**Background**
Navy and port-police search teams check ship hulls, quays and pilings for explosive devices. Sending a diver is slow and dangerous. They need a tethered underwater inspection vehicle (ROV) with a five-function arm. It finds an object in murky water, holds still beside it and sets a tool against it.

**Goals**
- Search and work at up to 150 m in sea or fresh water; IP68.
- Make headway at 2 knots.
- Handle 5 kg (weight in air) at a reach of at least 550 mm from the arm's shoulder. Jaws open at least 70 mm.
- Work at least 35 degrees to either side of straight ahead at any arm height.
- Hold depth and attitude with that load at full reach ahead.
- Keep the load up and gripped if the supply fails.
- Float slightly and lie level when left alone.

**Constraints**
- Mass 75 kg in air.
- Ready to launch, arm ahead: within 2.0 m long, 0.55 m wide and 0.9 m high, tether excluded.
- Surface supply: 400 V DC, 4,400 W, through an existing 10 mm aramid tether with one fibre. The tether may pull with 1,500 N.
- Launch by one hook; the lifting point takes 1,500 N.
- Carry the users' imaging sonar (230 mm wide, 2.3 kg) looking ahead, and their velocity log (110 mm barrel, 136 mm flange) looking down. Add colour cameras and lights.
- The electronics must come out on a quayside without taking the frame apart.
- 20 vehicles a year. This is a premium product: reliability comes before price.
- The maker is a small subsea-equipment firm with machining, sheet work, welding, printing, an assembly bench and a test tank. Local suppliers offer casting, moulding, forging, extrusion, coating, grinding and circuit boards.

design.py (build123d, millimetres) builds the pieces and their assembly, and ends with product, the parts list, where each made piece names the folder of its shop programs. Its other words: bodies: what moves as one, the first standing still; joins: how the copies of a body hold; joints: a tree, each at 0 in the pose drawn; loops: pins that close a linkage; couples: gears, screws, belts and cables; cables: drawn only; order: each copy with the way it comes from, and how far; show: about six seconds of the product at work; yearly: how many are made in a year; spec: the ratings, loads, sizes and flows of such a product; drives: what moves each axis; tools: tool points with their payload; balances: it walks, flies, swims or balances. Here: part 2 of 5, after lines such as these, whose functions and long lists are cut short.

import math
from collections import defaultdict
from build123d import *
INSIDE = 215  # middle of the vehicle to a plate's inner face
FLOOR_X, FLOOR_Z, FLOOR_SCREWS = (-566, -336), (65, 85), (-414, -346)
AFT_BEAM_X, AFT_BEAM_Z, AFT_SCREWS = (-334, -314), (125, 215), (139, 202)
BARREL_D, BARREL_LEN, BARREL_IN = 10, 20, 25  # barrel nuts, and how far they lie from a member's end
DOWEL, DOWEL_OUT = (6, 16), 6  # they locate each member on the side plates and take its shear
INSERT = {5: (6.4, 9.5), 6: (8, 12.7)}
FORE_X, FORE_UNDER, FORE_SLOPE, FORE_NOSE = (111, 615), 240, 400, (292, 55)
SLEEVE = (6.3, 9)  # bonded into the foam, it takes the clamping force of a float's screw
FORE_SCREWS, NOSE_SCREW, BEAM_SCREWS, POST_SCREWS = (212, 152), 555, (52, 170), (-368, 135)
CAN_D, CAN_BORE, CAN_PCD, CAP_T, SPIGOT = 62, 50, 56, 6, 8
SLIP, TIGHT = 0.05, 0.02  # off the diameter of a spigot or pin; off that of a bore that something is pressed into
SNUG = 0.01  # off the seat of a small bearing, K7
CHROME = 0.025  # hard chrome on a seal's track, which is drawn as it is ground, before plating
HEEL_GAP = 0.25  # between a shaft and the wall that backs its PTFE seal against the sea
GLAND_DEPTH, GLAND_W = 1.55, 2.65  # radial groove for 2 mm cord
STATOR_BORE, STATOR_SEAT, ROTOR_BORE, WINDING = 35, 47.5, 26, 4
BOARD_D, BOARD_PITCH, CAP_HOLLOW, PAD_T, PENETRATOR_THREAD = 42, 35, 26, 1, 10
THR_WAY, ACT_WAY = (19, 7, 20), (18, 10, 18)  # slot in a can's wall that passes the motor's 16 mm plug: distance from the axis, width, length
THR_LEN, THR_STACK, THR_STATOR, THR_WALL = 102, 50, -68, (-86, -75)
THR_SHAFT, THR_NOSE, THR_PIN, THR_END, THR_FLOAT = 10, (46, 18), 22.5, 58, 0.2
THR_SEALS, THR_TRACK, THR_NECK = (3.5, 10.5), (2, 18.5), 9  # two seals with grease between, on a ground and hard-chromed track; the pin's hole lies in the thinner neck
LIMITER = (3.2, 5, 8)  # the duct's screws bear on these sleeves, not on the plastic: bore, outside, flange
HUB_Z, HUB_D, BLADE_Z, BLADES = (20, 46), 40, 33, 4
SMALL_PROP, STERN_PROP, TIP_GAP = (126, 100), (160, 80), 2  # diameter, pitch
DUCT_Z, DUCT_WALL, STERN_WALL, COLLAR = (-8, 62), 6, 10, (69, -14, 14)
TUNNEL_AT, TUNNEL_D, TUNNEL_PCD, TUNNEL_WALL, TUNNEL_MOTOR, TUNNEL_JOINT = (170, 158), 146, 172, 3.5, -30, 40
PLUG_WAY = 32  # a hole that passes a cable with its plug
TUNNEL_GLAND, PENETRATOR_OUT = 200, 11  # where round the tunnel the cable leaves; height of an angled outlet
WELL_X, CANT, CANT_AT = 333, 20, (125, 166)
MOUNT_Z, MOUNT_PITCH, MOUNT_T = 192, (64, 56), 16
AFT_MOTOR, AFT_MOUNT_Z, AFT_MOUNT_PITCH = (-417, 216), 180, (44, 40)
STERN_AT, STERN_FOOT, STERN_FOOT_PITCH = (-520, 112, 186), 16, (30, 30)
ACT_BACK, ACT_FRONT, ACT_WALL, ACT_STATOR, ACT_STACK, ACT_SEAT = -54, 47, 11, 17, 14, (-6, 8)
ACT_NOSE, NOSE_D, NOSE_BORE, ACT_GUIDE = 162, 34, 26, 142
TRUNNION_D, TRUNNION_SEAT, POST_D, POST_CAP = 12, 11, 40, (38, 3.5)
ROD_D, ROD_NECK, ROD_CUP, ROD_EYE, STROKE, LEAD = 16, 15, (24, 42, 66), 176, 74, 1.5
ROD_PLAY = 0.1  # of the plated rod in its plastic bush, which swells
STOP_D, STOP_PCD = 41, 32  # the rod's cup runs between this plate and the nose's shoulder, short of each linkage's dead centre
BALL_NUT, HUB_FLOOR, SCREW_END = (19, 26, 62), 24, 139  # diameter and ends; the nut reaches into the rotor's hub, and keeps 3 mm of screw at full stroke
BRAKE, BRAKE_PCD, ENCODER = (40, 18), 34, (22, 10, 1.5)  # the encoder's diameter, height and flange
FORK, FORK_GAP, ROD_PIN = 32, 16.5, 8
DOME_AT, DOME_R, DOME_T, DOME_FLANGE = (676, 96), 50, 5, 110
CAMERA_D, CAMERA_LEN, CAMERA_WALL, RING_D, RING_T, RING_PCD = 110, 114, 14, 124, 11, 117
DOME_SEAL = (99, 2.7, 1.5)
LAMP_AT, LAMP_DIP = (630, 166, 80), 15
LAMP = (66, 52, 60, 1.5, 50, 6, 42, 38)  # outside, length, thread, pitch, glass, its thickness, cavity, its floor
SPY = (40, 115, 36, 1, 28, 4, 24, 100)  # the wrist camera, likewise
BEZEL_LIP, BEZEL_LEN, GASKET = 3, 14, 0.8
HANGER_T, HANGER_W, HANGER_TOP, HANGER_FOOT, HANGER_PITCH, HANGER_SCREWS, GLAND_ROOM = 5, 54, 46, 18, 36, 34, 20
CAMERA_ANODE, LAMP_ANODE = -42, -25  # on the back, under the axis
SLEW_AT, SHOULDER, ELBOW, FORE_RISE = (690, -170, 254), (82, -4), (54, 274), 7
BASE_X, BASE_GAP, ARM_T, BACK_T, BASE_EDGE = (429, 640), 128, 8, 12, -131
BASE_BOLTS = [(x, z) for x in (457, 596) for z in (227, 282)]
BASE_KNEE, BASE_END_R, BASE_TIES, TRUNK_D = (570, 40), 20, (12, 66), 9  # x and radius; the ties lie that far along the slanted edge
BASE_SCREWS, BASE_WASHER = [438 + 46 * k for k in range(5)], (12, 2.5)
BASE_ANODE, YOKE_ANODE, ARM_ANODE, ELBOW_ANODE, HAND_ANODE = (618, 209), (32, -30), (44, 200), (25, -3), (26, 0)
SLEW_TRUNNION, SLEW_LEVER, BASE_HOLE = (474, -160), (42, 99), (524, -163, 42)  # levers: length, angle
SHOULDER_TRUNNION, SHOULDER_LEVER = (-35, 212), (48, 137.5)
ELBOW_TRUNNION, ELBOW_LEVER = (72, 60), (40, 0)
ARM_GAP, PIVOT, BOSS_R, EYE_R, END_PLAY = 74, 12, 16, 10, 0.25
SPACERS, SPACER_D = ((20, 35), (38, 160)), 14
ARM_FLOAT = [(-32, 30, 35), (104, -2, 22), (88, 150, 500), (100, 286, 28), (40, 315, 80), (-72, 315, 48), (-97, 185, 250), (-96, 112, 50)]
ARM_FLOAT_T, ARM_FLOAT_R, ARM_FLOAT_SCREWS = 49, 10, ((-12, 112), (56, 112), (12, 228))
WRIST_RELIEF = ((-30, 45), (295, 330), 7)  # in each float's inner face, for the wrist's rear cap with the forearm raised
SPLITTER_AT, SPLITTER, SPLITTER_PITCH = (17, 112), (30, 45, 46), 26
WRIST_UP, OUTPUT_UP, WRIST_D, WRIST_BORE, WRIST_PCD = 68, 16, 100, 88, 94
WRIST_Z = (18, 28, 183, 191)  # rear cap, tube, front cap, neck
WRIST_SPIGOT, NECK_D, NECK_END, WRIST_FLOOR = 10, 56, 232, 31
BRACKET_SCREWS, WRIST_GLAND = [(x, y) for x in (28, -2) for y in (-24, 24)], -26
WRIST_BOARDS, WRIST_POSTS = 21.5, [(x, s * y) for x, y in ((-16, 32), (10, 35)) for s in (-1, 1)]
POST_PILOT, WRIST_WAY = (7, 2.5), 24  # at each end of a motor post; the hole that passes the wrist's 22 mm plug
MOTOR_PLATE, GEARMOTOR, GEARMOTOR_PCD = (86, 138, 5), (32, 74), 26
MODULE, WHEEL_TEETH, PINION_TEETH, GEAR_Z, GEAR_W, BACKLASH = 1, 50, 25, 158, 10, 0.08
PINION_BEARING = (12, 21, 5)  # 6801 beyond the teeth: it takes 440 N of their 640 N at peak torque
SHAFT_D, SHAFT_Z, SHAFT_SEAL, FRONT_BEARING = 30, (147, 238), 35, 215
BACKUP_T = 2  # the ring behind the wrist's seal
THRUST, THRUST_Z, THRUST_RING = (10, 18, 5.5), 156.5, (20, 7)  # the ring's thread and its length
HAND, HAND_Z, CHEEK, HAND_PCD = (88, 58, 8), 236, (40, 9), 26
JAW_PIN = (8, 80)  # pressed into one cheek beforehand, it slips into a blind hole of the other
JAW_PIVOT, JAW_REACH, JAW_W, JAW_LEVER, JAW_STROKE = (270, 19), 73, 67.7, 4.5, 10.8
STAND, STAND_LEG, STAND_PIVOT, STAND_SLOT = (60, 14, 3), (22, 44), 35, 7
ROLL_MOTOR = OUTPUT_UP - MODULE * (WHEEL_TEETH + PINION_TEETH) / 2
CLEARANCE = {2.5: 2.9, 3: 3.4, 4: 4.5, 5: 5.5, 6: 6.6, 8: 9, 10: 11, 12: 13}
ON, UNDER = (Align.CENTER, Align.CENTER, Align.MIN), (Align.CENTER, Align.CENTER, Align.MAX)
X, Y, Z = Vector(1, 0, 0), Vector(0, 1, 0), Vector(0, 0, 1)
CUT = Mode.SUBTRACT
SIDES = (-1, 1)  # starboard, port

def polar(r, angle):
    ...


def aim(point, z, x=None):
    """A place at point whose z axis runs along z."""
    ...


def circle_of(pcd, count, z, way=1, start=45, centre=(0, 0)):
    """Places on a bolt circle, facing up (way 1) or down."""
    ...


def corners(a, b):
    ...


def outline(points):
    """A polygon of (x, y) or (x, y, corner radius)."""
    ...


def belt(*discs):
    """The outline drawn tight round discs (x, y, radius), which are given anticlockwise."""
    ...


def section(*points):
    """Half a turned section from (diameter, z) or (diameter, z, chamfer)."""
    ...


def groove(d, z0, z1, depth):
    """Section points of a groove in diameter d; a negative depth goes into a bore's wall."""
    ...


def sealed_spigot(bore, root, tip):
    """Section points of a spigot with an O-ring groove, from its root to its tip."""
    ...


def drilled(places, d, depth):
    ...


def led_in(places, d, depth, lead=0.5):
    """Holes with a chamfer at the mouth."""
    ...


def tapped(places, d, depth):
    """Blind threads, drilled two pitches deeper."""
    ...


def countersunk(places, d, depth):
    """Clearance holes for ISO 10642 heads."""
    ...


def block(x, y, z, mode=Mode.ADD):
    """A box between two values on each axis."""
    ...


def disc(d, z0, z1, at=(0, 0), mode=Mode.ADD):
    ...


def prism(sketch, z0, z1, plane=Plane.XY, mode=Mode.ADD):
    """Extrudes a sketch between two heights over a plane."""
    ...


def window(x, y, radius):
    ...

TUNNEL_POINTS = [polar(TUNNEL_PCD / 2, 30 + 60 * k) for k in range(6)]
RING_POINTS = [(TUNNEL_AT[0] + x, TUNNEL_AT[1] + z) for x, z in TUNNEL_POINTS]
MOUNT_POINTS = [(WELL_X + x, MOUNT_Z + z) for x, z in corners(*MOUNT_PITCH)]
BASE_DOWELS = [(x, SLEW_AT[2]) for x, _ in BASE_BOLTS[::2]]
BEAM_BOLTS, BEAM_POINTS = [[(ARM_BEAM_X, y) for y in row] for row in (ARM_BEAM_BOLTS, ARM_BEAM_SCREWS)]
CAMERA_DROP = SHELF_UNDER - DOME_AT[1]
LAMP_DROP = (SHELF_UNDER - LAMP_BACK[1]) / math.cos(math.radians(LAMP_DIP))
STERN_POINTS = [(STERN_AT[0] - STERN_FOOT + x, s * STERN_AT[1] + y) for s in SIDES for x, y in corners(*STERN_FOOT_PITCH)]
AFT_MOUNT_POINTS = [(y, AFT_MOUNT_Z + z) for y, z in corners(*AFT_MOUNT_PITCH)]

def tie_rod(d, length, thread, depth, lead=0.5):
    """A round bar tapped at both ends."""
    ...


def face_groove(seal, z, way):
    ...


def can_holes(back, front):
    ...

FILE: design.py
def make_thruster_body():
    rear, front = THR_WALL
    with BuildPart() as body:
        revolve(section((CAN_D, 0, 0.3), (CAN_D, -THR_LEN, 0.3), (CAN_BORE, -THR_LEN, 0.8), (CAN_BORE, rear), (21, rear), (21, front - 8),
                        (26 - SNUG, front - 8), (26 - SNUG, front, 0.5), (STATOR_SEAT, front), (STATOR_SEAT, THR_STATOR), (CAN_BORE, THR_STATOR),
                        (CAN_BORE, 0, 0.8)), Axis.Z)  # seat for a 6000 bearing
        can_holes(-THR_LEN, 0)
        with BuildSketch() as way:
            with Locations((THR_WAY[0], 0)):
                SlotOverall(THR_WAY[2], THR_WAY[1], rotation=90)
        prism(way.sketch, rear, front, mode=CUT)
    return body.part


THR_HEEL, THR_GROUND = THR_SHAFT + 2 * HEEL_GAP, THR_SHAFT - 0.02 - 2 * CHROME  # bore behind the seals; their track, over which the front bearing slips when it is plated


def make_seal_cap():
    nose, tip = THR_NOSE
    with BuildPart() as cap:
        revolve(section((22 - 2 * TIGHT, tip, 0.5), (nose - 6, tip), (nose, tip - 4), (nose, CAP_T), (CAN_D, CAP_T, 0.3), (CAN_D, 0),
                        *sealed_spigot(CAN_BORE, 0, -SPIGOT), (26 - SNUG, -SPIGOT, 0.5), (26 - SNUG, 0), (20, 0), (20, 1), (THR_HEEL, 1),
                        (THR_HEEL, THR_SEALS[0]), (22 - 2 * TIGHT, THR_SEALS[0])), Axis.Z)
        drilled(circle_of(CAN_PCD, 4, CAP_T), CLEARANCE[3], CAP_T)
        drilled(circle_of(CAN_PCD, 4, CAP_T, 1, 0), 3, CAP_T)  # M3 for the duct
    return cap.part


def make_propeller_shaft():
    rear, rotor = THR_WALL[1], (THR_STATOR - 2, THR_STATOR + THR_STACK + 2)
    seat = THR_SHAFT + 0.01
    with BuildPart() as shaft:
        revolve(section((0, rear - 8), (seat, rear - 8, 0.5), (seat, rear + THR_FLOAT), (13, rear + THR_FLOAT), (13, rotor[0]), (ROTOR_BORE - 0.03, rotor[0], 0.5),
                        (ROTOR_BORE - 0.03, rotor[1]), (29, rotor[1]), (29, rotor[1] + 3), (13, rotor[1] + 3), (13, -SPIGOT), (seat, -SPIGOT), (seat, 1),
                        *[(THR_GROUND, z) for z in THR_TRACK], (THR_NECK, HUB_Z[0]), (THR_NECK, HUB_Z[1] - 2, 0.3), (8, HUB_Z[1] - 2), (8, THR_END, 0.8), (0, THR_END)), Axis.Z)  # M8 for the propeller nut
        drilled([aim((THR_SHAFT, 0, THR_PIN), X)], 3 - TIGHT, 2 * THR_SHAFT)
    return shaft.part


def propeller(diameter, pitch, hand):
    """Wide-tipped blades of constant pitch, for a duct."""
    tip, root = diameter / 2, HUB_D / 2 - 7
    with BuildPart() as blade:
        for share in (0, 0.25, 0.6, 1):
            r = root + (tip + 1 - root) * share
            slope = math.degrees(math.atan2(pitch, 2 * math.pi * r))
            with BuildSketch(Plane.YZ.offset(r).shift_origin((r, 0, BLADE_Z))):
                SlotOverall(20 + (0.8 * tip - 20) * share ** 0.8, 4.6 - 2.4 * share, rotation=hand * min(slope, 48))
        loft()
        disc(diameter, *HUB_Z, mode=Mode.INTERSECT)
    with BuildPart() as wheel:
        revolve(section((0, HUB_Z[0]), (HUB_D, HUB_Z[0], 1), (HUB_D - 8, HUB_Z[1], 2), (0, HUB_Z[1])), Axis.Z)
        with PolarLocations(0, BLADES, 45):
            add(blade.part)
        disc(THR_NECK + 0.3, *HUB_Z, mode=CUT)
        block((-12.6, 12.6), (-1.65, 1.65), (HUB_Z[0], THR_PIN + 1.5), CUT)  # takes the drive pin
    return wheel.part


def make_right_propeller():
    return propeller(*SMALL_PROP, 1)


def make_left_propeller():
    return propeller(*SMALL_PROP, -1)


def make_right_stern_propeller():
    return propeller(*STERN_PROP, 1)


def make_left_stern_propeller():
    return propeller(*STERN_PROP, -1)


def nozzle(bore, wall):
    """Section of a duct with a bell mouth."""
    r, (inlet, outlet) = bore / 2, DUCT_Z
    return Plane.XZ * outline([(r, outlet), (r, inlet + 16, 30), (r + wall - 3.5, inlet, 1.4), (r + wall, inlet, 1.4), (r + wall, inlet + 24, 80), (r + 3, outlet)])


def spider(reach):
    """The collar that holds the motor, on four struts."""
    outside, back, front = COLLAR
    with BuildSketch(Plane.YZ.shift_origin((0, 0, front - 9))) as strut:
        SlotOverall(17, 5, rotation=90)
    with PolarLocations(0, 4):
        add(extrude(strut.sketch, reach, mode=Mode.PRIVATE))
    revolve(section((0, back), (outside, back, 1.5), (outside, front, 0.5), (0, front)), Axis.Z)
    revolve(section((0, back), (CAN_D + 1.6, back), (CAN_D + 0.4, back + 1), (CAN_D + 0.4, CAP_T), (THR_NOSE[0] + 0.5, CAP_T),
                    (THR_NOSE[0] + 0.5, front), (0, front)), Axis.Z, mode=CUT)
    drilled(circle_of(CAN_PCD, 4, front), 6.5, front - CAP_T)  # round the heads of the seal cap's own screws
    drilled(circle_of(CAN_PCD, 4, front, 1, 0), LIMITER[1], front - CAP_T)


FORE_MOTOR = aim((WELL_X, *CANT_AT), (0, *polar(1, CANT - 90)), X)  # the port one; the other is turned half round
AFT_FRAME = aim((AFT_MOTOR[0], 0, AFT_MOTOR[1]), Z, X)
STERN_FRAME = aim(STERN_AT, -X, Z)
TUNNEL_FRAME = aim((TUNNEL_AT[0], TUNNEL_MOTOR, TUNNEL_AT[1]), Y, X)
INSERTS = {piece: [frame.inverse() * aim(*place) for place in places] for piece, frame, places in [
    ("Fore duct", FORE_MOTOR, [((x, INSIDE, z), Y) for x, z in MOUNT_POINTS]),
    ("Aft duct", AFT_FRAME, [((AFT_BEAM_X[0], *p), X) for p in AFT_MOUNT_POINTS]),
    ("Stern duct", STERN_FRAME, [((*p, FLOOR_Z[1]), -Z) for p in STERN_POINTS if p[1] > 0]),
    *[(piece, TUNNEL_FRAME, [((FORE_SCREWS[0], s * FORE_SCREWS[1], FORE_UNDER), Z),
                             *[((x, s * INSIDE, z), Y * s) for x, z in RING_POINTS]])
      for s, piece in zip(SIDES, ("Tunnel duct", "Tunnel liner"))]]}


def duct(piece, diameter, wall, mount):
    bore = diameter + 2 * TIP_GAP
    with BuildPart() as ring:
        add(mount)
        disc(bore + 2 * wall - 3, DUCT_Z[0] - 1, DUCT_Z[0] + 24, mode=CUT)
        disc(bore + 3, *DUCT_Z, mode=CUT)
        revolve(nozzle(bore, wall), Axis.Z)
        spider(bore / 2 + 3)
        drilled(INSERTS[piece], INSERT[6][0], MOUNT_T)
    return ring.part


def make_fore_duct():
    w, h = MOUNT_PITCH
    with BuildPart() as mount:
        prism(window((WELL_X - w / 2 - 10, WELL_X + w / 2 + 10), (MOUNT_Z - h / 2 - 10, MOUNT_Z + h / 2 + 10), 10), -INSIDE, MOUNT_T - INSIDE, Plane.XZ)
        block((WELL_X - 20, WELL_X + 20), (INSIDE - 30, INSIDE - MOUNT_T), (MOUNT_Z - h / 2 - 8, MOUNT_Z - 2))
    return duct("Fore duct", SMALL_PROP[0], DUCT_WALL, FORE_MOTOR.inverse() * mount.part)


def make_aft_duct():
    w, h = AFT_MOUNT_PITCH
    with BuildPart() as mount:
        prism(window((-w / 2 - 10, w / 2 + 10), (AFT_MOUNT_Z - h / 2 - 10, AFT_MOTOR[1] + 30), 10), AFT_BEAM_X[0] - MOUNT_T, AFT_BEAM_X[0], Plane.YZ)
    return duct("Aft duct", SMALL_PROP[0], DUCT_WALL, AFT_FRAME.inverse() * mount.part)


def make_stern_duct():
    w, h = STERN_FOOT_PITCH
    x, y = STERN_AT[0] - STERN_FOOT, STERN_AT[1]
    with BuildPart() as mount:
        prism(window((x - w / 2 - 8, x + w / 2 + 8), (y - h / 2 - 8, y + h / 2 + 8), 8), FLOOR_Z[1], FLOOR_Z[1] + 24)
    return duct("Stern duct", STERN_PROP[0], STERN_WALL, STERN_FRAME.inverse() * mount.part)


def tunnel_end(piece, side):
    """Flange and bosses of either half of the tunnel, on the tunnel's own axes."""
    face, (deck, *_) = side * INSIDE - TUNNEL_MOTOR, INSERTS[piece]
    disc(TUNNEL_PCD + 8, face, face - side * 5)
    for point in TUNNEL_POINTS:
        disc(16, face, face - side * MOUNT_T, at=point)
    with Locations(deck):
        Cylinder(11, 34, align=UNDER)
    drilled(INSERTS[piece], INSERT[6][0], MOUNT_T)


def make_tunnel_duct():
    bore, wall = SMALL_PROP[0] + 2 * TIP_GAP, 2 * TUNNEL_WALL
    face, end = -INSIDE - TUNNEL_MOTOR, TUNNEL_JOINT - TUNNEL_MOTOR
    with BuildPart() as tube:
        revolve(section((0, face), (TUNNEL_D + wall, face), (TUNNEL_D + wall, -50), (bore + wall, -10), (bore + wall, end, 1), (0, end)), Axis.Z)
        tunnel_end("Tunnel duct", -1)
        revolve(section((0, face), (TUNNEL_D, face), (TUNNEL_D, -50), (bore, -10), (bore, end), (0, end)), Axis.Z, mode=CUT)
        spider(bore / 2 + 2)
        way = Vector(*polar(1, TUNNEL_GLAND))
        drilled([aim(way * (TUNNEL_D / 2 + 10) + Z * (-THR_LEN - CAP_T - PENETRATOR_OUT), way)], PLUG_WAY, 20)  # for the motor's cable
    return tube.part


def make_tunnel_liner():
    bore, wall = SMALL_PROP[0] + 2 * TIP_GAP, 2 * TUNNEL_WALL
    face, end = INSIDE - TUNNEL_MOTOR, TUNNEL_JOINT - TUNNEL_MOTOR
    with BuildPart() as tube:
        revolve(section((0, face), (TUNNEL_D + wall, face), (TUNNEL_D + wall, end + 50), (bore + 2 * wall, end + 10), (bore + 2 * wall, end - 12), (0, end - 12)), Axis.Z)
        tunnel_end("Tunnel liner", 1)
        revolve(section((0, face), (TUNNEL_D, face), (TUNNEL_D, end + 50), (bore, end + 10), (bore, end + 0.5), (bore + wall + 0.6, end + 0.5),
                        (bore + wall + 0.6, end - 12), (0, end - 12)), Axis.Z, mode=CUT)
    return tube.part


# ---------------------------------------------------------------- cameras and lamps
def back_anode(length, y):
    return aim((0, y, -length), -Z, X)


def make_camera_housing():
    bore, floor = 2 * (DOME_R - DOME_T), CAMERA_WALL - CAMERA_LEN
    with BuildPart() as housing:
        revolve(section((0, floor), (bore, floor), (bore, 0, 0.5), (RING_D, 0, 0.3), (RING_D, -8, 0.5), (CAMERA_D, -8),
                        (CAMERA_D, -CAMERA_LEN, 2), (0, -CAMERA_LEN)), Axis.Z)
        face_groove(DOME_SEAL, 0, 1)
        drilled(circle_of(RING_PCD, 6, 0, 1, 0), 3, 8)  # M3
        drilled([Pos(0, 0, floor)], 10, CAMERA_WALL)  # M10
        tapped([*circle_of(HANGER_PITCH, 2, -CAMERA_LEN, -1, 0), back_anode(CAMERA_LEN, CAMERA_ANODE)], 4, 8.5)
        tapped(circle_of(56, 2, floor, 1, 90), 3, 7.5)
    return housing.part


def make_dome():
    with BuildPart() as dome:
        with Locations((0, 0, DOME_T)):
            Sphere(DOME_R, arc_size1=0, align=ON)
        disc(DOME_FLANGE, 0, DOME_T)
        with Locations((0, 0, DOME_T)):
            Sphere(DOME_R - DOME_T, arc_size1=0, align=ON, mode=CUT)
        disc(2 * (DOME_R - DOME_T), 0, DOME_T, mode=CUT)
    return dome.part


def make_dome_ring():
    with BuildPart() as ring:
        revolve(section((RING_D, 0, 0.3), (RING_D, RING_T, 0.5), (2 * DOME_R + 1, RING_T, 1.5), (2 * DOME_R + 1, DOME_T),
                        (DOME_FLANGE + 0.4, DOME_T), (DOME_FLANGE + 0.4, 0)), Axis.Z)
        drilled(circle_of(RING_PCD, 6, RING_T, 1, 0), CLEARANCE[3], RING_T)
    return ring.part


def glazed_body(sizes):
    """A can with a window; z = 0 is the bezel's face. The O-ring lies round the glass, and a gasket under it."""
    outside, length, thread, pitch, glass, glass_t, cavity, floor = sizes
    lip, seat, ring = -BEZEL_LIP, -BEZEL_LIP - glass_t - GASKET, glass + 2 * GLAND_DEPTH
    with BuildPart() as body:
        revolve(section((0, -floor), (cavity, -floor), (cavity, seat), (glass + 0.2, seat), (glass + 0.2, lip - GLAND_W),
                        (ring, lip - GLAND_W), (ring, lip), (thread, lip, 0.7 * pitch), *groove(thread, 3 - BEZEL_LEN, -BEZEL_LEN, 0.75 * pitch)[:3],
                        (outside, -BEZEL_LEN), (outside, -length, 1.5), (0, -length)), Axis.Z)
        drilled([Pos(0, 0, -floor)], 10, length - floor)  # M10
    return body.part


def bezel(sizes):
    outside, _, thread, pitch, glass = sizes[:5]
    with BuildPart() as ring:
        revolve(section((glass - 4, 0, 1), (outside, 0, 1), (outside, 0.2 - BEZEL_LEN), (thread, 0.2 - BEZEL_LEN),
                        *groove(thread, -BEZEL_LIP - 3, -BEZEL_LIP, -0.2)[:3], (glass - 4, -BEZEL_LIP)), Axis.Z)
    return ring.part


def make_lamp_body():
    with BuildPart() as body:
        add(glazed_body(LAMP))
        tapped([*circle_of(HANGER_PITCH, 2, -LAMP[1], -1, 0), back_anode(LAMP[1], LAMP_ANODE)], 4, 8.5)
    return body.part


def make_lamp_bezel():
    return bezel(LAMP)


def make_wrist_camera_body():
    return glazed_body(SPY)


def make_wrist_camera_bezel():
    return bezel(SPY)


def bent_strip(t, start, knee, angle, leg):
    """Section of a strip that lies under y = 0 from x = start, and turns down by angle at the outside corner x = knee; inside radius t."""
    inner = knee - t * math.tan(math.radians(angle / 2))
    end = Vector(knee, 0) + Vector(*polar(leg, -angle))
    back = end + Vector(*polar(t, -angle - 90))
    return outline([(start, 0), (knee, 0, 2 * t), (end.X, end.Y), (back.X, back.Y), (inner, -t, t), (start, -t)])


def hanger(drop, dip):
    """Carries a can by its back face, under the shelf; its y is up."""
    with BuildPart() as bracket:
        prism(bent_strip(HANGER_T, -HANGER_FOOT, drop, 90 + dip, HANGER_TOP), -HANGER_W / 2, HANGER_W / 2, Plane.YZ)
        disc(GLAND_ROOM, -HANGER_T, 0, mode=CUT)
        block((-GLAND_ROOM / 2, GLAND_ROOM / 2), (-HANGER_FOOT, 0), (-HANGER_T, 0), CUT)  # open, so that the cable keeps its plug
        drilled(circle_of(HANGER_PITCH, 2, 0, 1, 0), CLEARANCE[4], HANGER_T)
        along, up = polar(HANGER_SCREWS, -90 - dip), polar(1, -dip)
        drilled([aim((s * HANGER_PITCH / 2, drop + along[0], along[1]), (0, *up)) for s in SIDES], CLEARANCE[6], HANGER_T)
    return bracket.part


def make_camera_hanger():
    return hanger(CAMERA_DROP, 0)


def make_lamp_hanger():
    return hanger(LAMP_DROP, LAMP_DIP)


def make_camera_stand():
    """A strip for two bands, with an upright leg; one lies on the forearm, one under the wrist camera."""
    length, width, t = STAND
    leg, height = STAND_LEG
    face = Plane.XZ.offset(-width / 2 - t)
    with BuildPart() as stand:
        prism(window((-length / 2, length / 2), (-width / 2, width / 2), 2), 0, t)
        prism(mirror(bent_strip(t, 0, width / 2 + 2 * t, 90, height), Plane.XZ, mode=Mode.PRIVATE), -leg / 2, leg / 2, Plane.YZ)
        prism(window((-STAND_SLOT / 2, STAND_SLOT / 2), (14, STAND_PIVOT - 8), 3), -t, 0, face, CUT)
        drilled([aim((0, width / 2 + t, STAND_PIVOT), -Y)], CLEARANCE[5], t)
    return stand.part


# ---------------------------------------------------------------- linear actuator of slew, shoulder and elbow
ACT_WAY_HOLES = [(ACT_WAY[0], s * (ACT_WAY[2] - ACT_WAY[1]) / 2) for s in SIDES]  # they overlap, and are sunk with a flat drill: no end mill reaches so deep


def make_actuator_body():
    seat = 22 - SNUG
    with BuildPart() as body:
        revolve(section((CAN_D, ACT_FRONT, 0.3), (CAN_D, ACT_BACK, 0.3), (CAN_BORE, ACT_BACK, 0.8), (CAN_BORE, -ACT_WALL), (19, -ACT_WALL),
                        (19, ACT_SEAT[0]), (seat, ACT_SEAT[0]), *groove(seat, ACT_SEAT[1], ACT_SEAT[1] + 1.1, -0.52), (seat, ACT_WALL, 0.4),  # two 708 bearings, DIN 472 circlip
                        (STATOR_SEAT, ACT_WALL), (STATOR_SEAT, ACT_STATOR), (CAN_BORE, ACT_STATOR), (CAN_BORE, ACT_FRONT, 0.8)), Axis.Z)
        can_holes(ACT_BACK, ACT_FRONT)
        drilled([Pos(*p, ACT_WALL) for p in ACT_WAY_HOLES], ACT_WAY[1], 2 * ACT_WALL)
        tapped(circle_of(BRAKE_PCD, 3, -ACT_WALL, -1, 60), 2.5, 6.5)
        led_in([aim((0, s * CAN_D / 2, 0), Y * s) for s in SIDES], TRUNNION_D, TRUNNION_SEAT + 1, 1)
    return body.part


def make_actuator_nose():
    flange, seal = ACT_FRONT + CAP_T, ACT_GUIDE + 12
    with BuildPart() as nose:
        revolve(section((18.8, ACT_NOSE, 0.4), (NOSE_D, ACT_NOSE, 1.5), (NOSE_D, flange), (CAN_D, flange, 0.3), (CAN_D, ACT_FRONT),
                        *sealed_spigot(CAN_BORE, ACT_FRONT, ACT_FRONT - SPIGOT), (STOP_D, ACT_FRONT - SPIGOT, 0.4), (STOP_D, ROD_CUP[1]), (NOSE_BORE, ROD_CUP[1], 0.5), (NOSE_BORE, ROD_CUP[2] + STROKE),
                        (16.5, ROD_CUP[2] + STROKE), (16.5, ACT_GUIDE), (18, ACT_GUIDE), (18, seal), (24, seal), (24, seal + 5), (18.8, seal + 5)), Axis.Z)  # bush, U-cup
        drilled(circle_of(CAN_PCD, 4, flange), CLEARANCE[3], CAP_T)
        tapped(circle_of(STOP_PCD, 4, ROD_CUP[1], -1), 3, 8)
    return nose.part


def make_rod_stop():
    t = ROD_CUP[1] - ACT_FRONT + SPIGOT
    with BuildPart() as plate:
        disc(STOP_D - 0.4, 0, t)
        disc(BALL_NUT[0] + 1, 0, t, mode=CUT)
        countersunk(circle_of(STOP_PCD, 4, t), 3, t)
    return plate.part


ROD_TRACK = (ROD_CUP[2], ROD_EYE - EYE_R - 2)  # ground and hard-chromed; the eye lies in the thinner neck, which passes the seal freely
ROD_GROUND = ROD_D - ROD_PLAY - 2 * CHROME


def make_actuator_rod():
    cup, back, front = ROD_CUP
    d, tip = ROD_GROUND, ROD_EYE + EYE_R
    with BuildPart() as rod:
        revolve(section((0, tip), (ROD_NECK, tip, 1.2), (ROD_NECK, ROD_EYE - EYE_R), (d, ROD_TRACK[1]), (d, front), (cup, front, 0.5), (cup, back, 0.5), (18, back), (18, back + 18), (17, back + 18),  # M18 x 1 for the ball nut
                        (17, front - 3), (11, front - 3), (11, SCREW_END + 3), (0, SCREW_END + 3)), Axis.Z)
        drilled([aim((0, ROD_D, ROD_EYE), Y)], 10, 2 * ROD_D)
    return rod.part


ROTOR_HUB = (ACT_SEAT[1], ACT_STATOR + ACT_STACK + 3)


def make_rotor_hub():
    back, front = ROTOR_HUB
    seat = ACT_STATOR - 2
    with BuildPart() as hub:
        revolve(section((8, back, 0.3), (11.5, back), (11.5, seat - 2), (30, seat - 2), (30, seat), (ROTOR_BORE - 0.03, seat),
                        (ROTOR_BORE - 0.03, front, 0.5), (BALL_NUT[0] + 1.5, front, 0.3), (BALL_NUT[0] + 1.5, HUB_FLOOR), (8, HUB_FLOOR, 0.3)), Axis.Z)
    return hub.part


def make_trunnion():
    """Pressed into the actuator's wall; its collar reaches a bush in the plate."""
    seat, collar = TRUNNION_D + 2 * TIGHT, (ARM_GAP - CAN_D) / 2 - 1 - END_PLAY
    with BuildPart() as pin:
        revolve(section((0, -TRUNNION_SEAT), (seat, -TRUNNION_SEAT, 0.6), (seat, 0), (16, 0), (16, collar), (10 - SLIP, collar),
                        (10 - SLIP, collar + ARM_T + 1, 0.6), (0, collar + ARM_T + 1)), Axis.Z)
    return pin.part


POST_H = (BASE_GAP - ARM_GAP) / 2


def make_trunnion_post():
    """Stands on a base plate and brings the bush up to the slew actuator's wall."""
    with BuildPart() as post:
        revolve(section((0, 0.5 - ARM_T), (PIVOT - SLIP, 0.5 - ARM_T, 0.6), (PIVOT - SLIP, 0), (POST_D, 0, 0.5), (POST_D, POST_H, 1), (PIVOT, POST_H, 0.4),
                        (PIVOT, POST_H - 12), (0, POST_H - 12)), Axis.Z)
        tapped([aim((0, 0, 0.5 - ARM_T), -Z)], 5, 13.5)
    return post.part


def make_trunnion_cap():
    d, t = POST_CAP
    with BuildPart() as cap:
        revolve(section((0, 0), (d, 0), (d, t, 0.8), (0, t)), Axis.Z)
        countersunk([Pos(0, 0, t)], 5, t)
    return cap.part


def make_rod_pin():
    d = ROD_PIN - 0.04
    with BuildPart() as pin:
        revolve(section((0, 2.5), (14, 2.5, 0.6), (14, 0), (d, 0), *groove(d, -FORK - 0.1, -FORK - 1.2, (d - 7) / 2), (d, -FORK - 3.5, 0.6), (0, -FORK - 3.5)), Axis.Z)  # DIN 6799 clip
    return pin.part


# ---------------------------------------------------------------- arm
def make_base_back():
    face = BACK_T - INSIDE
    low, high = SLEW_AT[2] - BASE_GAP / 2, SLEW_AT[2] + BASE_GAP / 2
    with BuildPart() as plate:
        block(BASE_X, (-INSIDE, face), (low, high))
        prism(window((BASE_BOLTS[0][0] + 25, BASE_BOLTS[-1][0] - 25), (low + 28, high - 28), 15), -face, INSIDE, Plane.XZ, CUT)
        drilled([aim((x, face, z), Y) for x, z in BASE_BOLTS], 8, BACK_T)  # M8
        drilled([aim((x, face, z), Y) for x, z in BASE_DOWELS], DOWEL[0] - TIGHT, BACK_T)
        drilled([aim((BASE_ANODE[0], face, BASE_ANODE[1]), Y)], 4, BACK_T)  # M4
        tapped([aim((x, BACK_T / 2 - INSIDE, z), Z * s) for x in BASE_SCREWS for s, z in zip(SIDES, (low, high))], 5, 11)
    return plate.part


KNEE = (BASE_KNEE[0], BASE_EDGE - BASE_KNEE[1])
KNEE_TO_AXIS = Vector(SLEW_AT[:2]) - Vector(KNEE)
EDGE_SLANT = math.atan2(KNEE_TO_AXIS.Y, KNEE_TO_AXIS.X) - math.asin((BASE_KNEE[1] - BASE_END_R) / KNEE_TO_AXIS.length)
CABLE_EDGE = Pos(*KNEE) * Rot(0, 0, math.degrees(EDGE_SLANT)) * Pos(0, BASE_KNEE[1])  # its x runs along the edge that carries the arm's cable


PLATE_LEAD = 0.8  # on the edges between which the yoke and the elbow bracket are pushed in


def pin_holes(points):
    """Through an arm plate, with a lead-in on each face."""
    led_in([aim((*p, z), Z * s) for p in points for s, z in zip(SIDES, (0, ARM_T))], PIVOT, ARM_T)

def make_base_plate():
    x, y = SLEW_AT[:2]
    with BuildPart() as plate:
        prism(belt((BASE_X[0] + 2, 2 - INSIDE, 2), (BASE_X[1] - 10, 10 - INSIDE, 10), (x, y, BASE_END_R), (*KNEE, BASE_KNEE[1]),
                   (BASE_X[0] + 6, BASE_EDGE - 6, 6)), 0, ARM_T)
        chamfer(plate.edges().filter_by(Plane.XY), PLATE_LEAD)
        drilled([Pos(s, BACK_T / 2 - INSIDE, ARM_T) for s in BASE_SCREWS] + [CABLE_EDGE * Pos(along, -8, ARM_T) for along in BASE_TIES], CLEARANCE[5], ARM_T)
        pin_holes([(x, y), SLEW_TRUNNION])
        drilled([Pos(*p, ARM_T) for p in BEAM_BOLTS], 5, ARM_T)  # M5
        disc(BASE_HOLE[2], 0, ARM_T, at=BASE_HOLE[:2], mode=CUT)
    return plate.part


def make_slew_pin():
    return tie_rod(PIVOT - SLIP, BASE_GAP + 2 * ARM_T, 5, 12, 0.8)


def make_arm_pin():
    return tie_rod(PIVOT - SLIP, ARM_GAP + 2 * ARM_T, 5, 12, 0.8)


def make_arm_spacer():
    return tie_rod(SPACER_D, ARM_GAP, 5, 14)


def pivot_bore(middle, way, half):
    """Seats for two flanged bushes 12 x 14 x 12, with a clear bore between."""
    ends = [aim(Vector(middle) + way * s * half, way * s) for s in SIDES]
    led_in(ends, 14, 13)
    drilled(ends[:1], PIVOT + 0.5, 2 * half)


YOKE_HALF, BOSS_HALF = BASE_GAP / 2 - 1 - END_PLAY, ARM_GAP / 2 - 1 - END_PLAY
SHOULDER_EYE = tuple(a + b for a, b in zip(SHOULDER, polar(*SHOULDER_LEVER)))
YOKE_ANODE_AT = aim((YOKE_ANODE[0], FORK / 2, YOKE_ANODE[1]), Y)


def make_yoke():
    """Turns about its z; carries the shoulder, the lug of the shoulder's rod and the slew lever."""
    lever, (x, z), half, foot = polar(*SLEW_LEVER), SHOULDER_EYE, FORK / 2, -45
    with BuildPart() as yoke:
        disc(2 * BOSS_R, -YOKE_HALF, YOKE_HALF)
        with BuildSketch() as web:
            add(belt((*SHOULDER, BOSS_R), (x, z, EYE_R), (0, z, EYE_R), (0, foot, EYE_R), (BOSS_R + 8, foot, EYE_R)))
            split(bisect_by=Plane.YZ)
        prism(web.sketch, -half, half, Plane.XZ)
        with BuildSketch() as plan:
            add(belt((0, 0, BOSS_R), (*lever, EYE_R)))
            Rectangle(x, FORK, align=(Align.MIN, Align.CENTER))
            fillet([v for v in plan.vertices() if abs(v.Y - half) < 0.01 and 10 < v.X < x - 1], 8)
        prism(plan.sketch, -half, half)
        with Locations(aim((SHOULDER[0], 0, SHOULDER[1]), Y)):
            Cylinder(BOSS_R, 2 * BOSS_HALF)
        prism(window((x - 20, 120), (-FORK_GAP / 2, FORK_GAP / 2), 8), z - 14.5, YOKE_HALF, mode=CUT)
        prism(window((-40, 40), (-FORK_GAP / 2, FORK_GAP / 2), 8), -60, -9, Plane.XZ, CUT)
        prism(window((-40, -EYE_R), (-FORK_GAP / 2, FORK_GAP / 2), 8), -60, BOSS_R, Plane.XZ, CUT)  # the slew's rod passes behind the hub
        pivot_bore((0, 0, 0), Z, YOKE_HALF)
        pivot_bore((SHOULDER[0], 0, SHOULDER[1]), Y, BOSS_HALF)
        led_in([Pos(*lever, half), aim((x, -half, z), -Y)], ROD_PIN, FORK)
        tapped([YOKE_ANODE_AT], 4, 7.5)
    return yoke.part


SPLITTER_POINTS = [(SPLITTER_AT[0], SPLITTER_AT[1] + s * SPLITTER_PITCH / 2) for s in SIDES]


def make_upper_arm_plate():
    pivots = [(0, 0), ELBOW_TRUNNION, ELBOW, SHOULDER_TRUNNION]
    top = lambda points: [Pos(x, y, ARM_T) for x, y in points]
    with BuildPart() as plate:
        prism(belt(*[(x, y, BOSS_R) for x, y in pivots]), 0, ARM_T)
        chamfer(plate.edges().filter_by(Plane.XY), PLATE_LEAD)
        pin_holes(pivots)
        drilled(top([ARM_ANODE]), 4, ARM_T)  # M4
        drilled(top([*SPACERS, *SPLITTER_POINTS]), CLEARANCE[5], ARM_T)
        drilled(top(ARM_FLOAT_SCREWS), 5, ARM_T)  # M5
        drilled(top([(2, 180), (28, 72)]), 36, ARM_T)
    return plate.part


def make_starboard_arm_float():
    """Lies on its inner face."""
    with BuildPart() as pad:
        prism(outline(ARM_FLOAT), 0, ARM_FLOAT_T)
        fillet(pad.edges().group_by(Axis.Z)[-1], ARM_FLOAT_R)
        screws = [Pos(x, y, ARM_FLOAT_T) for x, y in ARM_FLOAT_SCREWS]
        drilled(screws, 16, 8)
        drilled(screws, SLEEVE[1], ARM_FLOAT_T)
        drilled([aim((x, y, 0), -Z) for x, y in (ELBOW, *SPACERS, *SPLITTER_POINTS)], 18, 5)  # over screw heads
        prism(window(*WRIST_RELIEF[:2], 8), 0, WRIST_RELIEF[2], mode=CUT)
    return pad.part


def make_port_arm_float():
    with BuildPart() as pad:
        add(mirror(make_starboard_arm_float(), Plane.XY, mode=Mode.PRIVATE))
    return pad.part


WRIST_LOCAL = aim((0, 0, WRIST_UP), X, Z)  # the housing's own axes, seen from the elbow
ELBOW_EYE = polar(ELBOW_LEVER[0], ELBOW_LEVER[1] - FORE_RISE)
ELBOW_ANODE_AT = aim((ELBOW_ANODE[0], -FORK / 2, ELBOW_ANODE[1]), -Y, Z)


def make_elbow_bracket():
    """The elbow is its y axis, and the forearm runs along x."""
    face, top, half = WRIST_Z[0], WRIST_UP + WRIST_D / 2 - 2, FORK / 2
    with BuildPart() as bracket:
        with BuildSketch() as side:
            add(outline([(-14, -14, 14), (face, -14, 8), (face, top, 1), (1, top, 4)]))
        prism(side.sketch, -BOSS_HALF, BOSS_HALF, Plane.XZ)
        with BuildSketch() as lever:
            add(side.sketch)
            add(belt((0, 0, 12), (*ELBOW_EYE, EYE_R)))
            fillet([v for v in lever.vertices() if face - 3 < v.X < face + 0.01 and (5 < v.Y < 15 or -14 < v.Y < -9)], 5.5)
        prism(lever.sketch, -half, half, Plane.XZ)
        for start, depth in ((8.5, 16), (-20, -8.5)):  # the fork, and room for the rod when the forearm is raised
            prism(window((start, 70), (-FORK_GAP / 2, FORK_GAP / 2), 8), -20, depth, mode=CUT)
        pivot_bore((0, 0, 0), Y, BOSS_HALF)
        led_in([aim((ELBOW_EYE[0], -half, ELBOW_EYE[1]), -Y)], ROD_PIN, FORK)
        drilled([ELBOW_ANODE_AT], 4, half)  # M4
        on_face = lambda points, depth=0: [WRIST_LOCAL * aim((x, y, face - depth), Z if not depth else -Z) for x, y in points]
        drilled(on_face(BRACKET_SCREWS), CLEARANCE[5], 40)
        drilled(on_face(BRACKET_SCREWS, 33), 10, 33 - 13)  # heads of the four M5
        drilled(on_face([(WRIST_GLAND, 0)]), WRIST_WAY, 40)
        drilled(on_face([polar(WRIST_PCD / 2, a) for a in (-22.5, 22.5, 157.5, 202.5)]), 6.5, 3.5)  # over the rear cap's screws
    return bracket.part


def make_wrist_tube():
    _, back, front, _ = WRIST_Z
    with BuildPart() as tube:
        revolve(section((WRIST_D, back, 0.4), (WRIST_D, front, 0.4), (WRIST_BORE, front, 0.8), (WRIST_BORE, back, 0.8)), Axis.Z)
        tapped(circle_of(WRIST_PCD, 8, front, 1, 22.5) + circle_of(WRIST_PCD, 8, back, -1, 22.5), 3, 9.5)
    return tube.part


WRIST_BOARD_POINTS = corners(BOARD_PITCH, 2 * WRIST_BOARDS)


def make_wrist_rear_cap():
    back, front = WRIST_Z[:2]
    tip = front + WRIST_SPIGOT
    with BuildPart() as cap:
        revolve(section((0, back), (WRIST_D, back, 0.3), (WRIST_D, front), *sealed_spigot(WRIST_BORE, front, tip),
                        (WRIST_BORE - 12, tip), (WRIST_BORE - 12, WRIST_FLOOR), (0, WRIST_FLOOR)), Axis.Z)
        drilled(circle_of(WRIST_PCD, 8, back, -1, 22.5), CLEARANCE[3], front - back)
        tapped([aim((x, y, back), -Z) for x, y in BRACKET_SCREWS], 5, 8.4)
        drilled([aim((WRIST_GLAND, 0, back), -Z)], 10, WRIST_FLOOR - back)  # M10
        tapped([Pos(x, y, WRIST_FLOOR) for x, y in WRIST_BOARD_POINTS], 2.5, 7)
    return cap.part


REAR_BEARING = WRIST_Z[2] - WRIST_SPIGOT
WRIST_SEATS = (42 - TIGHT, 47 - 2 * TIGHT, PINION_BEARING[1] - SNUG)
BACKUP_Z = FRONT_BEARING + 7.5


def make_wrist_front_cap():
    back, front = WRIST_Z[2:]
    axis = (OUTPUT_UP, 0)
    inside = lambda point: aim((*point, REAR_BEARING), -Z)
    with BuildPart() as cap:
        revolve(section((0, front), (WRIST_D, front), (WRIST_D, back), *sealed_spigot(WRIST_BORE, back, REAR_BEARING), (0, REAR_BEARING)), Axis.Z)
        disc(NECK_D, front, NECK_END, at=axis)
        disc(38, REAR_BEARING, NECK_END, at=axis, mode=CUT)
        led_in([Pos(*axis, NECK_END)], WRIST_SEATS[1], NECK_END - BACKUP_Z)  # the seal and its back-up ring
        led_in([Pos(*axis, BACKUP_Z)], WRIST_SEATS[0], BACKUP_Z - FRONT_BEARING)  # two 71806 bearings
        led_in([inside(axis)], WRIST_SEATS[0], 7)
        led_in([inside((ROLL_MOTOR, 0))], WRIST_SEATS[2], PINION_BEARING[2] + 1)
        drilled(circle_of(WRIST_PCD, 8, front, 1, 22.5), CLEARANCE[3], front - back)
        led_in([inside(p) for p in WRIST_POSTS], POST_PILOT[0], POST_PILOT[1] + 1, 0.3)
        tapped([inside(p) * Pos(0, 0, -POST_PILOT[1] - 1) for p in WRIST_POSTS], 4, 7.5)
    return cap.part


GEARMOTOR_POINTS = [(x + a, b) for x in (OUTPUT_UP, ROLL_MOTOR) for a, b in (polar(GEARMOTOR_PCD / 2, 45 + 90 * k) for k in range(4))]


def make_motor_plate():
    d, _, t = MOTOR_PLATE
    with BuildPart() as plate:
        disc(d, 0, t)
        drilled([Pos(x, 0, t) for x in (OUTPUT_UP, ROLL_MOTOR)], 16, t)
        countersunk([Pos(x, y, t) for x, y in GEARMOTOR_POINTS], 3, t)
        led_in([Pos(x, y, t) for x, y in WRIST_POSTS], POST_PILOT[0], POST_PILOT[1] + 0.7, 0.3)
        drilled([Pos(x, y, t) for x, y in WRIST_POSTS], CLEARANCE[4], t)
    return plate.part


def make_motor_post():
    """Its pilots locate the motor plate on the front cap"""
    d, pilot, length = POST_PILOT[0] - TIGHT, POST_PILOT[1], REAR_BEARING - sum(MOTOR_PLATE[1:])
    with BuildPart() as post:
        revolve(section((4.3, -pilot), (d, -pilot, 0.4), (d, 0), (10, 0), (10, length), (d, length), (d, length + pilot, 0.4), (4.3, length + pilot)), Axis.Z)
    return post.part


KEY_Z = (GEAR_Z + REAR_BEARING) / 2
SEAL_TRACK = (SHAFT_SEAL - 0.03 - 2 * CHROME, FRONT_BEARING + 8.5)  # ground and hard-chromed: diameter, and where it begins


def make_wrist_shaft():
    back, front = SHAFT_Z
    shoulder, step, (ring, length) = FRONT_BEARING + 7, THRUST_Z + 2 * THRUST[2] + 4, THRUST_RING
    with BuildPart() as shaft:
        revolve(section((SHAFT_D, back, 1), (SHAFT_D, shoulder), (33, shoulder), (33, shoulder + 0.5), SEAL_TRACK, (SEAL_TRACK[0], front, 0.8),
                        (ROD_D, front, 0.8), (ROD_D, step), (THRUST[1] + 0.2, step), (THRUST[1] + 0.2, THRUST_Z), (ring - 1, THRUST_Z),
                        (ring - 1, back + length + 1), (ring, back + length + 1), (ring, back)), Axis.Z)  # M30 x 1.5 outside and M20 x 1 inside at the back
        with BuildSketch(Plane.YZ.offset(SHAFT_D / 2 - 3).shift_origin((SHAFT_D / 2 - 3, 0, KEY_Z))):
            SlotOverall(12, 5, rotation=90)  # DIN 6885 key 5 x 5
        extrude(amount=5, mode=CUT)
        tapped(circle_of(HAND_PCD, 6, front, 1, 0), 3, 7.5)
    return shaft.part


def make_backup_ring():
    """Carries the heel of the 35 x 47 seal over the mouth of the bearing's seat"""
    with BuildPart() as ring:
        disc(WRIST_SEATS[1] - SLIP, 0, BACKUP_T)
        disc(SHAFT_SEAL + 2 * HEEL_GAP, 0, BACKUP_T, mode=CUT)
        chamfer(ring.edges().filter_by(GeomType.CIRCLE).group_by(SortBy.RADIUS)[-1], 0.3)
    return ring.part


def make_shaft_nut():
    """Preloads the two 71806 bearings through the wheel"""
    back = SHAFT_Z[0] + 1
    with BuildPart() as nut:
        revolve(section((SHAFT_D, back), (40, back, 0.5), (40, GEAR_Z, 0.5), (SHAFT_D, GEAR_Z)), Axis.Z)
        drilled([aim((s * 20, 0, GEAR_Z - 4), X * s) for s in SIDES], 3, 2.5)  # for a hook spanner
        drilled([aim((0, 20, GEAR_Z - 3.5), Y)], 4, 6)  # M4 set screw that locks it
    return nut.part


def make_thrust_ring():
    """Takes the play out of the jaw screw's bearings, whatever their widths"""
    back, (d, length), bore = SHAFT_Z[0], THRUST_RING, THRUST[0] + 1
    with BuildPart() as ring:
        revolve(section((bore, back), (d, back), (d, back + length, 0.6), (THRUST[1], back + length), (THRUST[1], THRUST_Z, 0.3), (bore, THRUST_Z)), Axis.Z)
        drilled(circle_of(15, 2, back, -1, 0), 2, 3)  # for a pin spanner
    return ring.part


def spur(teeth):
    """Involute teeth of 20 degrees, one on the x axis."""
    r = MODULE * teeth / 2
    base, root, tip = r * math.cos(math.radians(20)), r - 1.25 * MODULE, r + MODULE
    involute = lambda q: math.degrees(math.tan(a := math.acos(min(base / q, 1))) - a)
    half = lambda q: math.degrees((math.pi * MODULE - 2 * BACKLASH) / (4 * r)) + involute(r) - involute(q)
    radii = [root + (tip - root) * k / 4 for k in range(5)]
    with BuildSketch() as wheel:
        with BuildLine():
            for k in range(teeth):
                at = k * 360 / teeth
                up, down = [[polar(q, at + s * half(q)) for q in radii] for s in SIDES]
                Spline(*up)
                Line(up[-1], down[-1])
                Spline(*down)
                Line(down[0], polar(root, at + 360 / teeth - half(root)))
        make_face()
    return wheel.sketch


def make_roll_wheel():
    with BuildPart() as wheel:
        prism(spur(WHEEL_TEETH), GEAR_Z, GEAR_Z + GEAR_W)
        disc(40, GEAR_Z + GEAR_W, REAR_BEARING - 1)
        disc(33.5, GEAR_Z + GEAR_W, REAR_BEARING)
        disc(SHAFT_D + 0.03, GEAR_Z, REAR_BEARING, mode=CUT)
        block((0, SHAFT_D / 2 + 2.3), (-2.5, 2.5), (GEAR_Z, REAR_BEARING), CUT)
    return wheel.part


PINION_HUB, PINION_BORE, PINION_FLAT, PINION_LEAD = 9, 8, 3.02, 0.5
PINION_TURN = 180 - 6 * 360 / PINION_TEETH  # in mesh, with its set screw facing out between the motor posts


def make_roll_pinion():
    journal, end = PINION_BEARING[0] + SNUG, REAR_BEARING + PINION_BEARING[2]
    mouth = PINION_BORE / 2 + PINION_LEAD
    with BuildPart() as pinion:
        prism(spur(PINION_TEETH), GEAR_Z, GEAR_Z + GEAR_W)
        disc(20, GEAR_Z - PINION_HUB, GEAR_Z)
        revolve(section((0, GEAR_Z + GEAR_W), (15, GEAR_Z + GEAR_W), (15, REAR_BEARING - 0.3), (journal, REAR_BEARING - 0.3), (journal, end, 0.5), (0, end)), Axis.Z)
        with BuildSketch() as bore:  # the flat carries the torque
            Circle(PINION_BORE / 2)
            split(bisect_by=Plane.XZ.offset(-PINION_FLAT))
        prism(bore.sketch, GEAR_Z - PINION_HUB, end, mode=CUT)
        with Locations((0, 0, GEAR_Z - PINION_HUB)):
            Cone(mouth, 0, mouth, align=ON, mode=CUT)  # leads the motor's shaft in
        drilled([aim((0, 10, GEAR_Z - PINION_HUB / 2), Y)], 4, 10)  # M4 set screw
    return pinion.part


JAW_SCREW = (141, 172, 195)  # its slotted end, and where its M10 thread begins and ends
CROSS_PIN_Z = JAW_PIVOT[0] - JAW_LEVER
JAW_ROD, JAW_ROD_SEAL = (173, CROSS_PIN_Z + 8), 214


def make_jaw_screw():
    back, _, front = JAW_SCREW
    d, collar = THRUST[0] - 0.02, THRUST_Z + THRUST[2]
    with BuildPart() as screw:
        revolve(section((0, back), (d, back, 0.4), (d, collar), (17, collar), (17, collar + 4), (10, collar + 4), (10, front, 1), (0, front)), Axis.Z)
        block((-6, 6), (-1.65, 1.65), (back, back + 7), CUT)  # takes the motor's blade, with play for 0.15 of offset
    return screw.part


def make_jaw_rod():
    back, front = JAW_ROD
    d = ROD_D - SLIP
    with BuildPart() as rod:
        revolve(section((0, back), (d, back, 0.8), *groove(d, JAW_ROD_SEAL - GLAND_W / 2, JAW_ROD_SEAL + GLAND_W / 2, GLAND_DEPTH - SLIP / 2),
                        (d, front, 0.8), (0, front)), Axis.Z)
        tapped([aim((0, 0, back), -Z)], 10, 25)
        drilled([aim((ROD_D, 0, CROSS_PIN_Z), X)], 8 - TIGHT, 2 * ROD_D)
    return rod.part


CHEEK_X, CHEEK_PIVOT = (HAND[0] - CHEEK[1]) / 2, JAW_PIVOT[0] - HAND_Z - HAND[2]
CHEEK_POINTS = corners(2 * CHEEK_X, 40)


def make_hand_plate():
    length, width, t = HAND
    with BuildPart() as plate:
        prism(window((-length / 2, length / 2), (-width / 2, width / 2), 1.5), 0, t)
        disc(SHAFT_SEAL + SLIP, 0, SHAFT_Z[1] - HAND_Z, mode=CUT)
        disc(ROD_D + 1, 0, t, mode=CUT)
        countersunk(circle_of(HAND_PCD, 6, t, 1, 0), 3, t)
        drilled([Pos(x, y, t) for x, y in CHEEK_POINTS], CLEARANCE[4], t)
        drilled([Pos(*HAND_ANODE, t)], 4, t)  # M4
    return plate.part


def make_hand_cheek():
    """Lies flat, its inner face up; it stands on the hand plate with its edge at y = 0."""
    height, t = CHEEK
    half = HAND[1] / 2
    with BuildPart() as cheek:
        prism(outline([(-half, 0), (half, 0), (half, height, 6), (-half, height, 6)]), -t / 2, t / 2)
        for s in SIDES:
            led_in([Pos(s * JAW_PIVOT[1], CHEEK_PIVOT, t / 2)], JAW_PIN[0] - s * TIGHT, JAW_PIN[1] / 2 - CHEEK_X + t / 2 + 1)
        tapped([aim((y, 0, 0), -Y) for x, y in CHEEK_POINTS if x > 0], 4, 9.5)
    return cheek.part


def make_jaw():
    """Its pivot is the z axis, x runs to the tip, and the gripping face looks toward -y."""
    grip, boss, half = 0.05 - JAW_PIVOT[1], 9.5, JAW_W / 2
    pin = (-JAW_LEVER, -JAW_PIVOT[1])
    with BuildPart() as jaw:
        with BuildSketch() as blade:
            add(outline([(0, boss), (0, -boss), (17, -boss, 8), (27, grip, 2), (JAW_REACH, grip, 0.5), (JAW_REACH, grip + 8, 3), (22, boss, 30)]))
            Circle(boss)
            with Locations((48, grip - 3)):
                Circle(8, mode=CUT)  # seats a rod or a rope
        prism(blade.sketch, -half, half)
        with BuildSketch() as lever:
            add(blade.sketch)
            add(belt((0, 0, boss), (*pin, 8)))
            fillet([v for v in lever.vertices() if abs(v.Y + boss) < 0.01 and 3 < v.X < 10], 5.2)
            with Locations(pin):
                SlotCenterToCenter(1.6, 8.06, rotation=math.degrees(math.atan2(pin[1], pin[0])), mode=CUT)
        prism(lever.sketch, ROD_D / 2 + 0.5, ROD_D / 2 + 8.5)
        led_in([aim((0, 0, s * half), Z * s) for s in SIDES], 10, JAW_W)
    return jaw.part


# ---------------------------------------------------------------- bought parts
CAP_HEAD = {2.5: 4.5, 3: 5.5, 4: 7, 5: 8.5, 6: 10}
KEY_SIZE = {2.5: 2, 3: 2.5, 4: 3, 5: 4, 6: 5, 8: 6, 10: 8, 12: 10}


def hexagon(af, z0, z1, mode=Mode.ADD):
    with BuildSketch() as flats:
        RegularPolygon(af / 2, 6, major_radius=False)
    prism(flats.sketch, z0, z1, mode=mode)


def make_screw(kind, d, length):
    """ISO 4762 cap, ISO 7380 button and ISO 10642 countersunk screws."""
    head, top = {"ISO4762": ([(d, 0), (CAP_HEAD.get(d, 0), 0), (CAP_HEAD.get(d, 0), d, 0.1 * d)], d),
                 "ISO7380": ([(d, 0), (1.9 * d, 0), (1.9 * d, 0.1 * d), (1.5 * d, 0.38 * d), (0.9 * d, 0.55 * d)], 0.55 * d),
                 "ISO10642": ([(d, -0.62 * d), (2.24 * d, 0)], 0)}[kind]
    with BuildPart() as screw:
        revolve(section((0, -length), (d, -length, 0.1 * d), *head, (0, top)), Axis.Z)
        hexagon(KEY_SIZE[d] * (1 if kind == "ISO4762" else 0.8), top - 0.4 * d, top, CUT)
    return screw.part


def make_ring(bore, outside, height):
    with BuildPart() as ring:
        disc(outside, 0, height)
        if bore:
            disc(bore, 0, height, mode=CUT)
    return ring.part


def make_race(bore, outside, width):
    with BuildPart() as ring:
        revolve(section((bore, 0, 0.3), (outside, 0, 0.3), (outside, width, 0.3), (bore, width, 0.3)), Axis.Z)
    return ring.part


def make_dowel(d, length):
    with BuildPart() as pin:
        revolve(section((0, 0), (d, 0, d / 10), (d, length, d / 10), (0, length)), Axis.Z)
    return pin.part


def make_nut(d, af, height, collar=0.0):
    with BuildPart() as nut:
        hexagon(af, 0, height)
        revolve(section((0, 0), (0.95 * af, 0), (1.2 * af, 0.07 * af), (1.2 * af, height), (0, height)), Axis.Z, mode=Mode.INTERSECT)
        if collar:
            disc(0.9 * af, height, height + collar)
        disc(d, 0, height + collar, mode=CUT)
    return nut.part


def make_o_ring(bore, cord):
    with BuildPart() as ring:
        Torus((bore + cord) / 2, cord / 2)
    return ring.part


def make_clip(bore, outside, t, gap):
    with BuildPart() as clip:
        add(make_ring(bore, outside, t))
        block((0, outside), (-gap / 2, gap / 2), (0, t), CUT)
    return clip.part


def make_bush(bore, outside, length, flange):
    """The flange lies on z = 0."""
    with BuildPart() as bush:
        revolve(section((bore, 1), (flange, 1), (flange, 0), (outside, 0), (outside, 1 - length, 0.4), (bore, 1 - length)), Axis.Z)
    return bush.part


def make_lip_seal(bore, outside, width, flare=0.0):
    """A U section, open toward the water at +z; free, a rubber one's lips stand further apart."""
    wall = (outside - bore) / 3.5
    with BuildPart() as seal:
        revolve(section((bore + 0.6, 0), (outside, 0), (outside + flare, width), (outside - wall, width), (outside - wall, width / 3),
                        (bore + wall, width / 3), (bore + wall, width), (bore - flare, width), (bore, 0.6 * width)), Axis.Z)
    return seal.part


def make_standoff(d, af, length, stud):
    with BuildPart() as post:
        hexagon(af, 0, length)
        disc(d, -stud, 0)
        disc(d, length - 2 * d - 1, length, mode=CUT)
    return post.part


def make_stator(stack):
    with BuildPart() as stator:
        disc(CAN_BORE - SLIP, 0, stack)
        revolve(section((STATOR_BORE, -WINDING), (STATOR_SEAT - 1.5, -WINDING, 1.2), (STATOR_SEAT - 1.5, stack + WINDING + 2, 1.2), (STATOR_BORE, stack + WINDING + 2)), Axis.Z)
        disc(STATOR_BORE, -WINDING, stack + WINDING + 2, mode=CUT)
        with PolarLocations(STATOR_BORE / 2, 18):
            Box(2.4, 1.2, stack, align=ON, mode=CUT)  # slot mouths
    return stator.part


def make_rotor(stack):
    outside = STATOR_BORE - 1.2
    with BuildPart() as rotor:
        disc(outside, -2, stack + 2)
        disc(ROTOR_BORE, -2, stack + 2, mode=CUT)
        with Locations((0, 0, -2)), PolarLocations(outside / 2, 20):
            Box(4, 0.5, stack + 4, align=ON, mode=CUT)  # between the magnets
    return rotor.part


def make_insert(d):
    hole, length = INSERT[d]
    with BuildPart() as insert:
        disc(hole, -length, 0)
        disc(d, -length, 0, mode=CUT)
    return insert.part


def make_barrel_nut(length):
    """Its slot, at z = 0, shows which way the thread lies."""
    with BuildPart() as nut:
        revolve(section((0, -length), (BARREL_D, -length, 0.5), (BARREL_D, 0, 0.5), (0, 0)), Axis.Z)
        block((-BARREL_D, BARREL_D), (-0.75, 0.75), (-1.5, 0), CUT)
        drilled([aim((BARREL_D, 0, -length / 2), X)], 6, 2 * BARREL_D)
    return nut.part
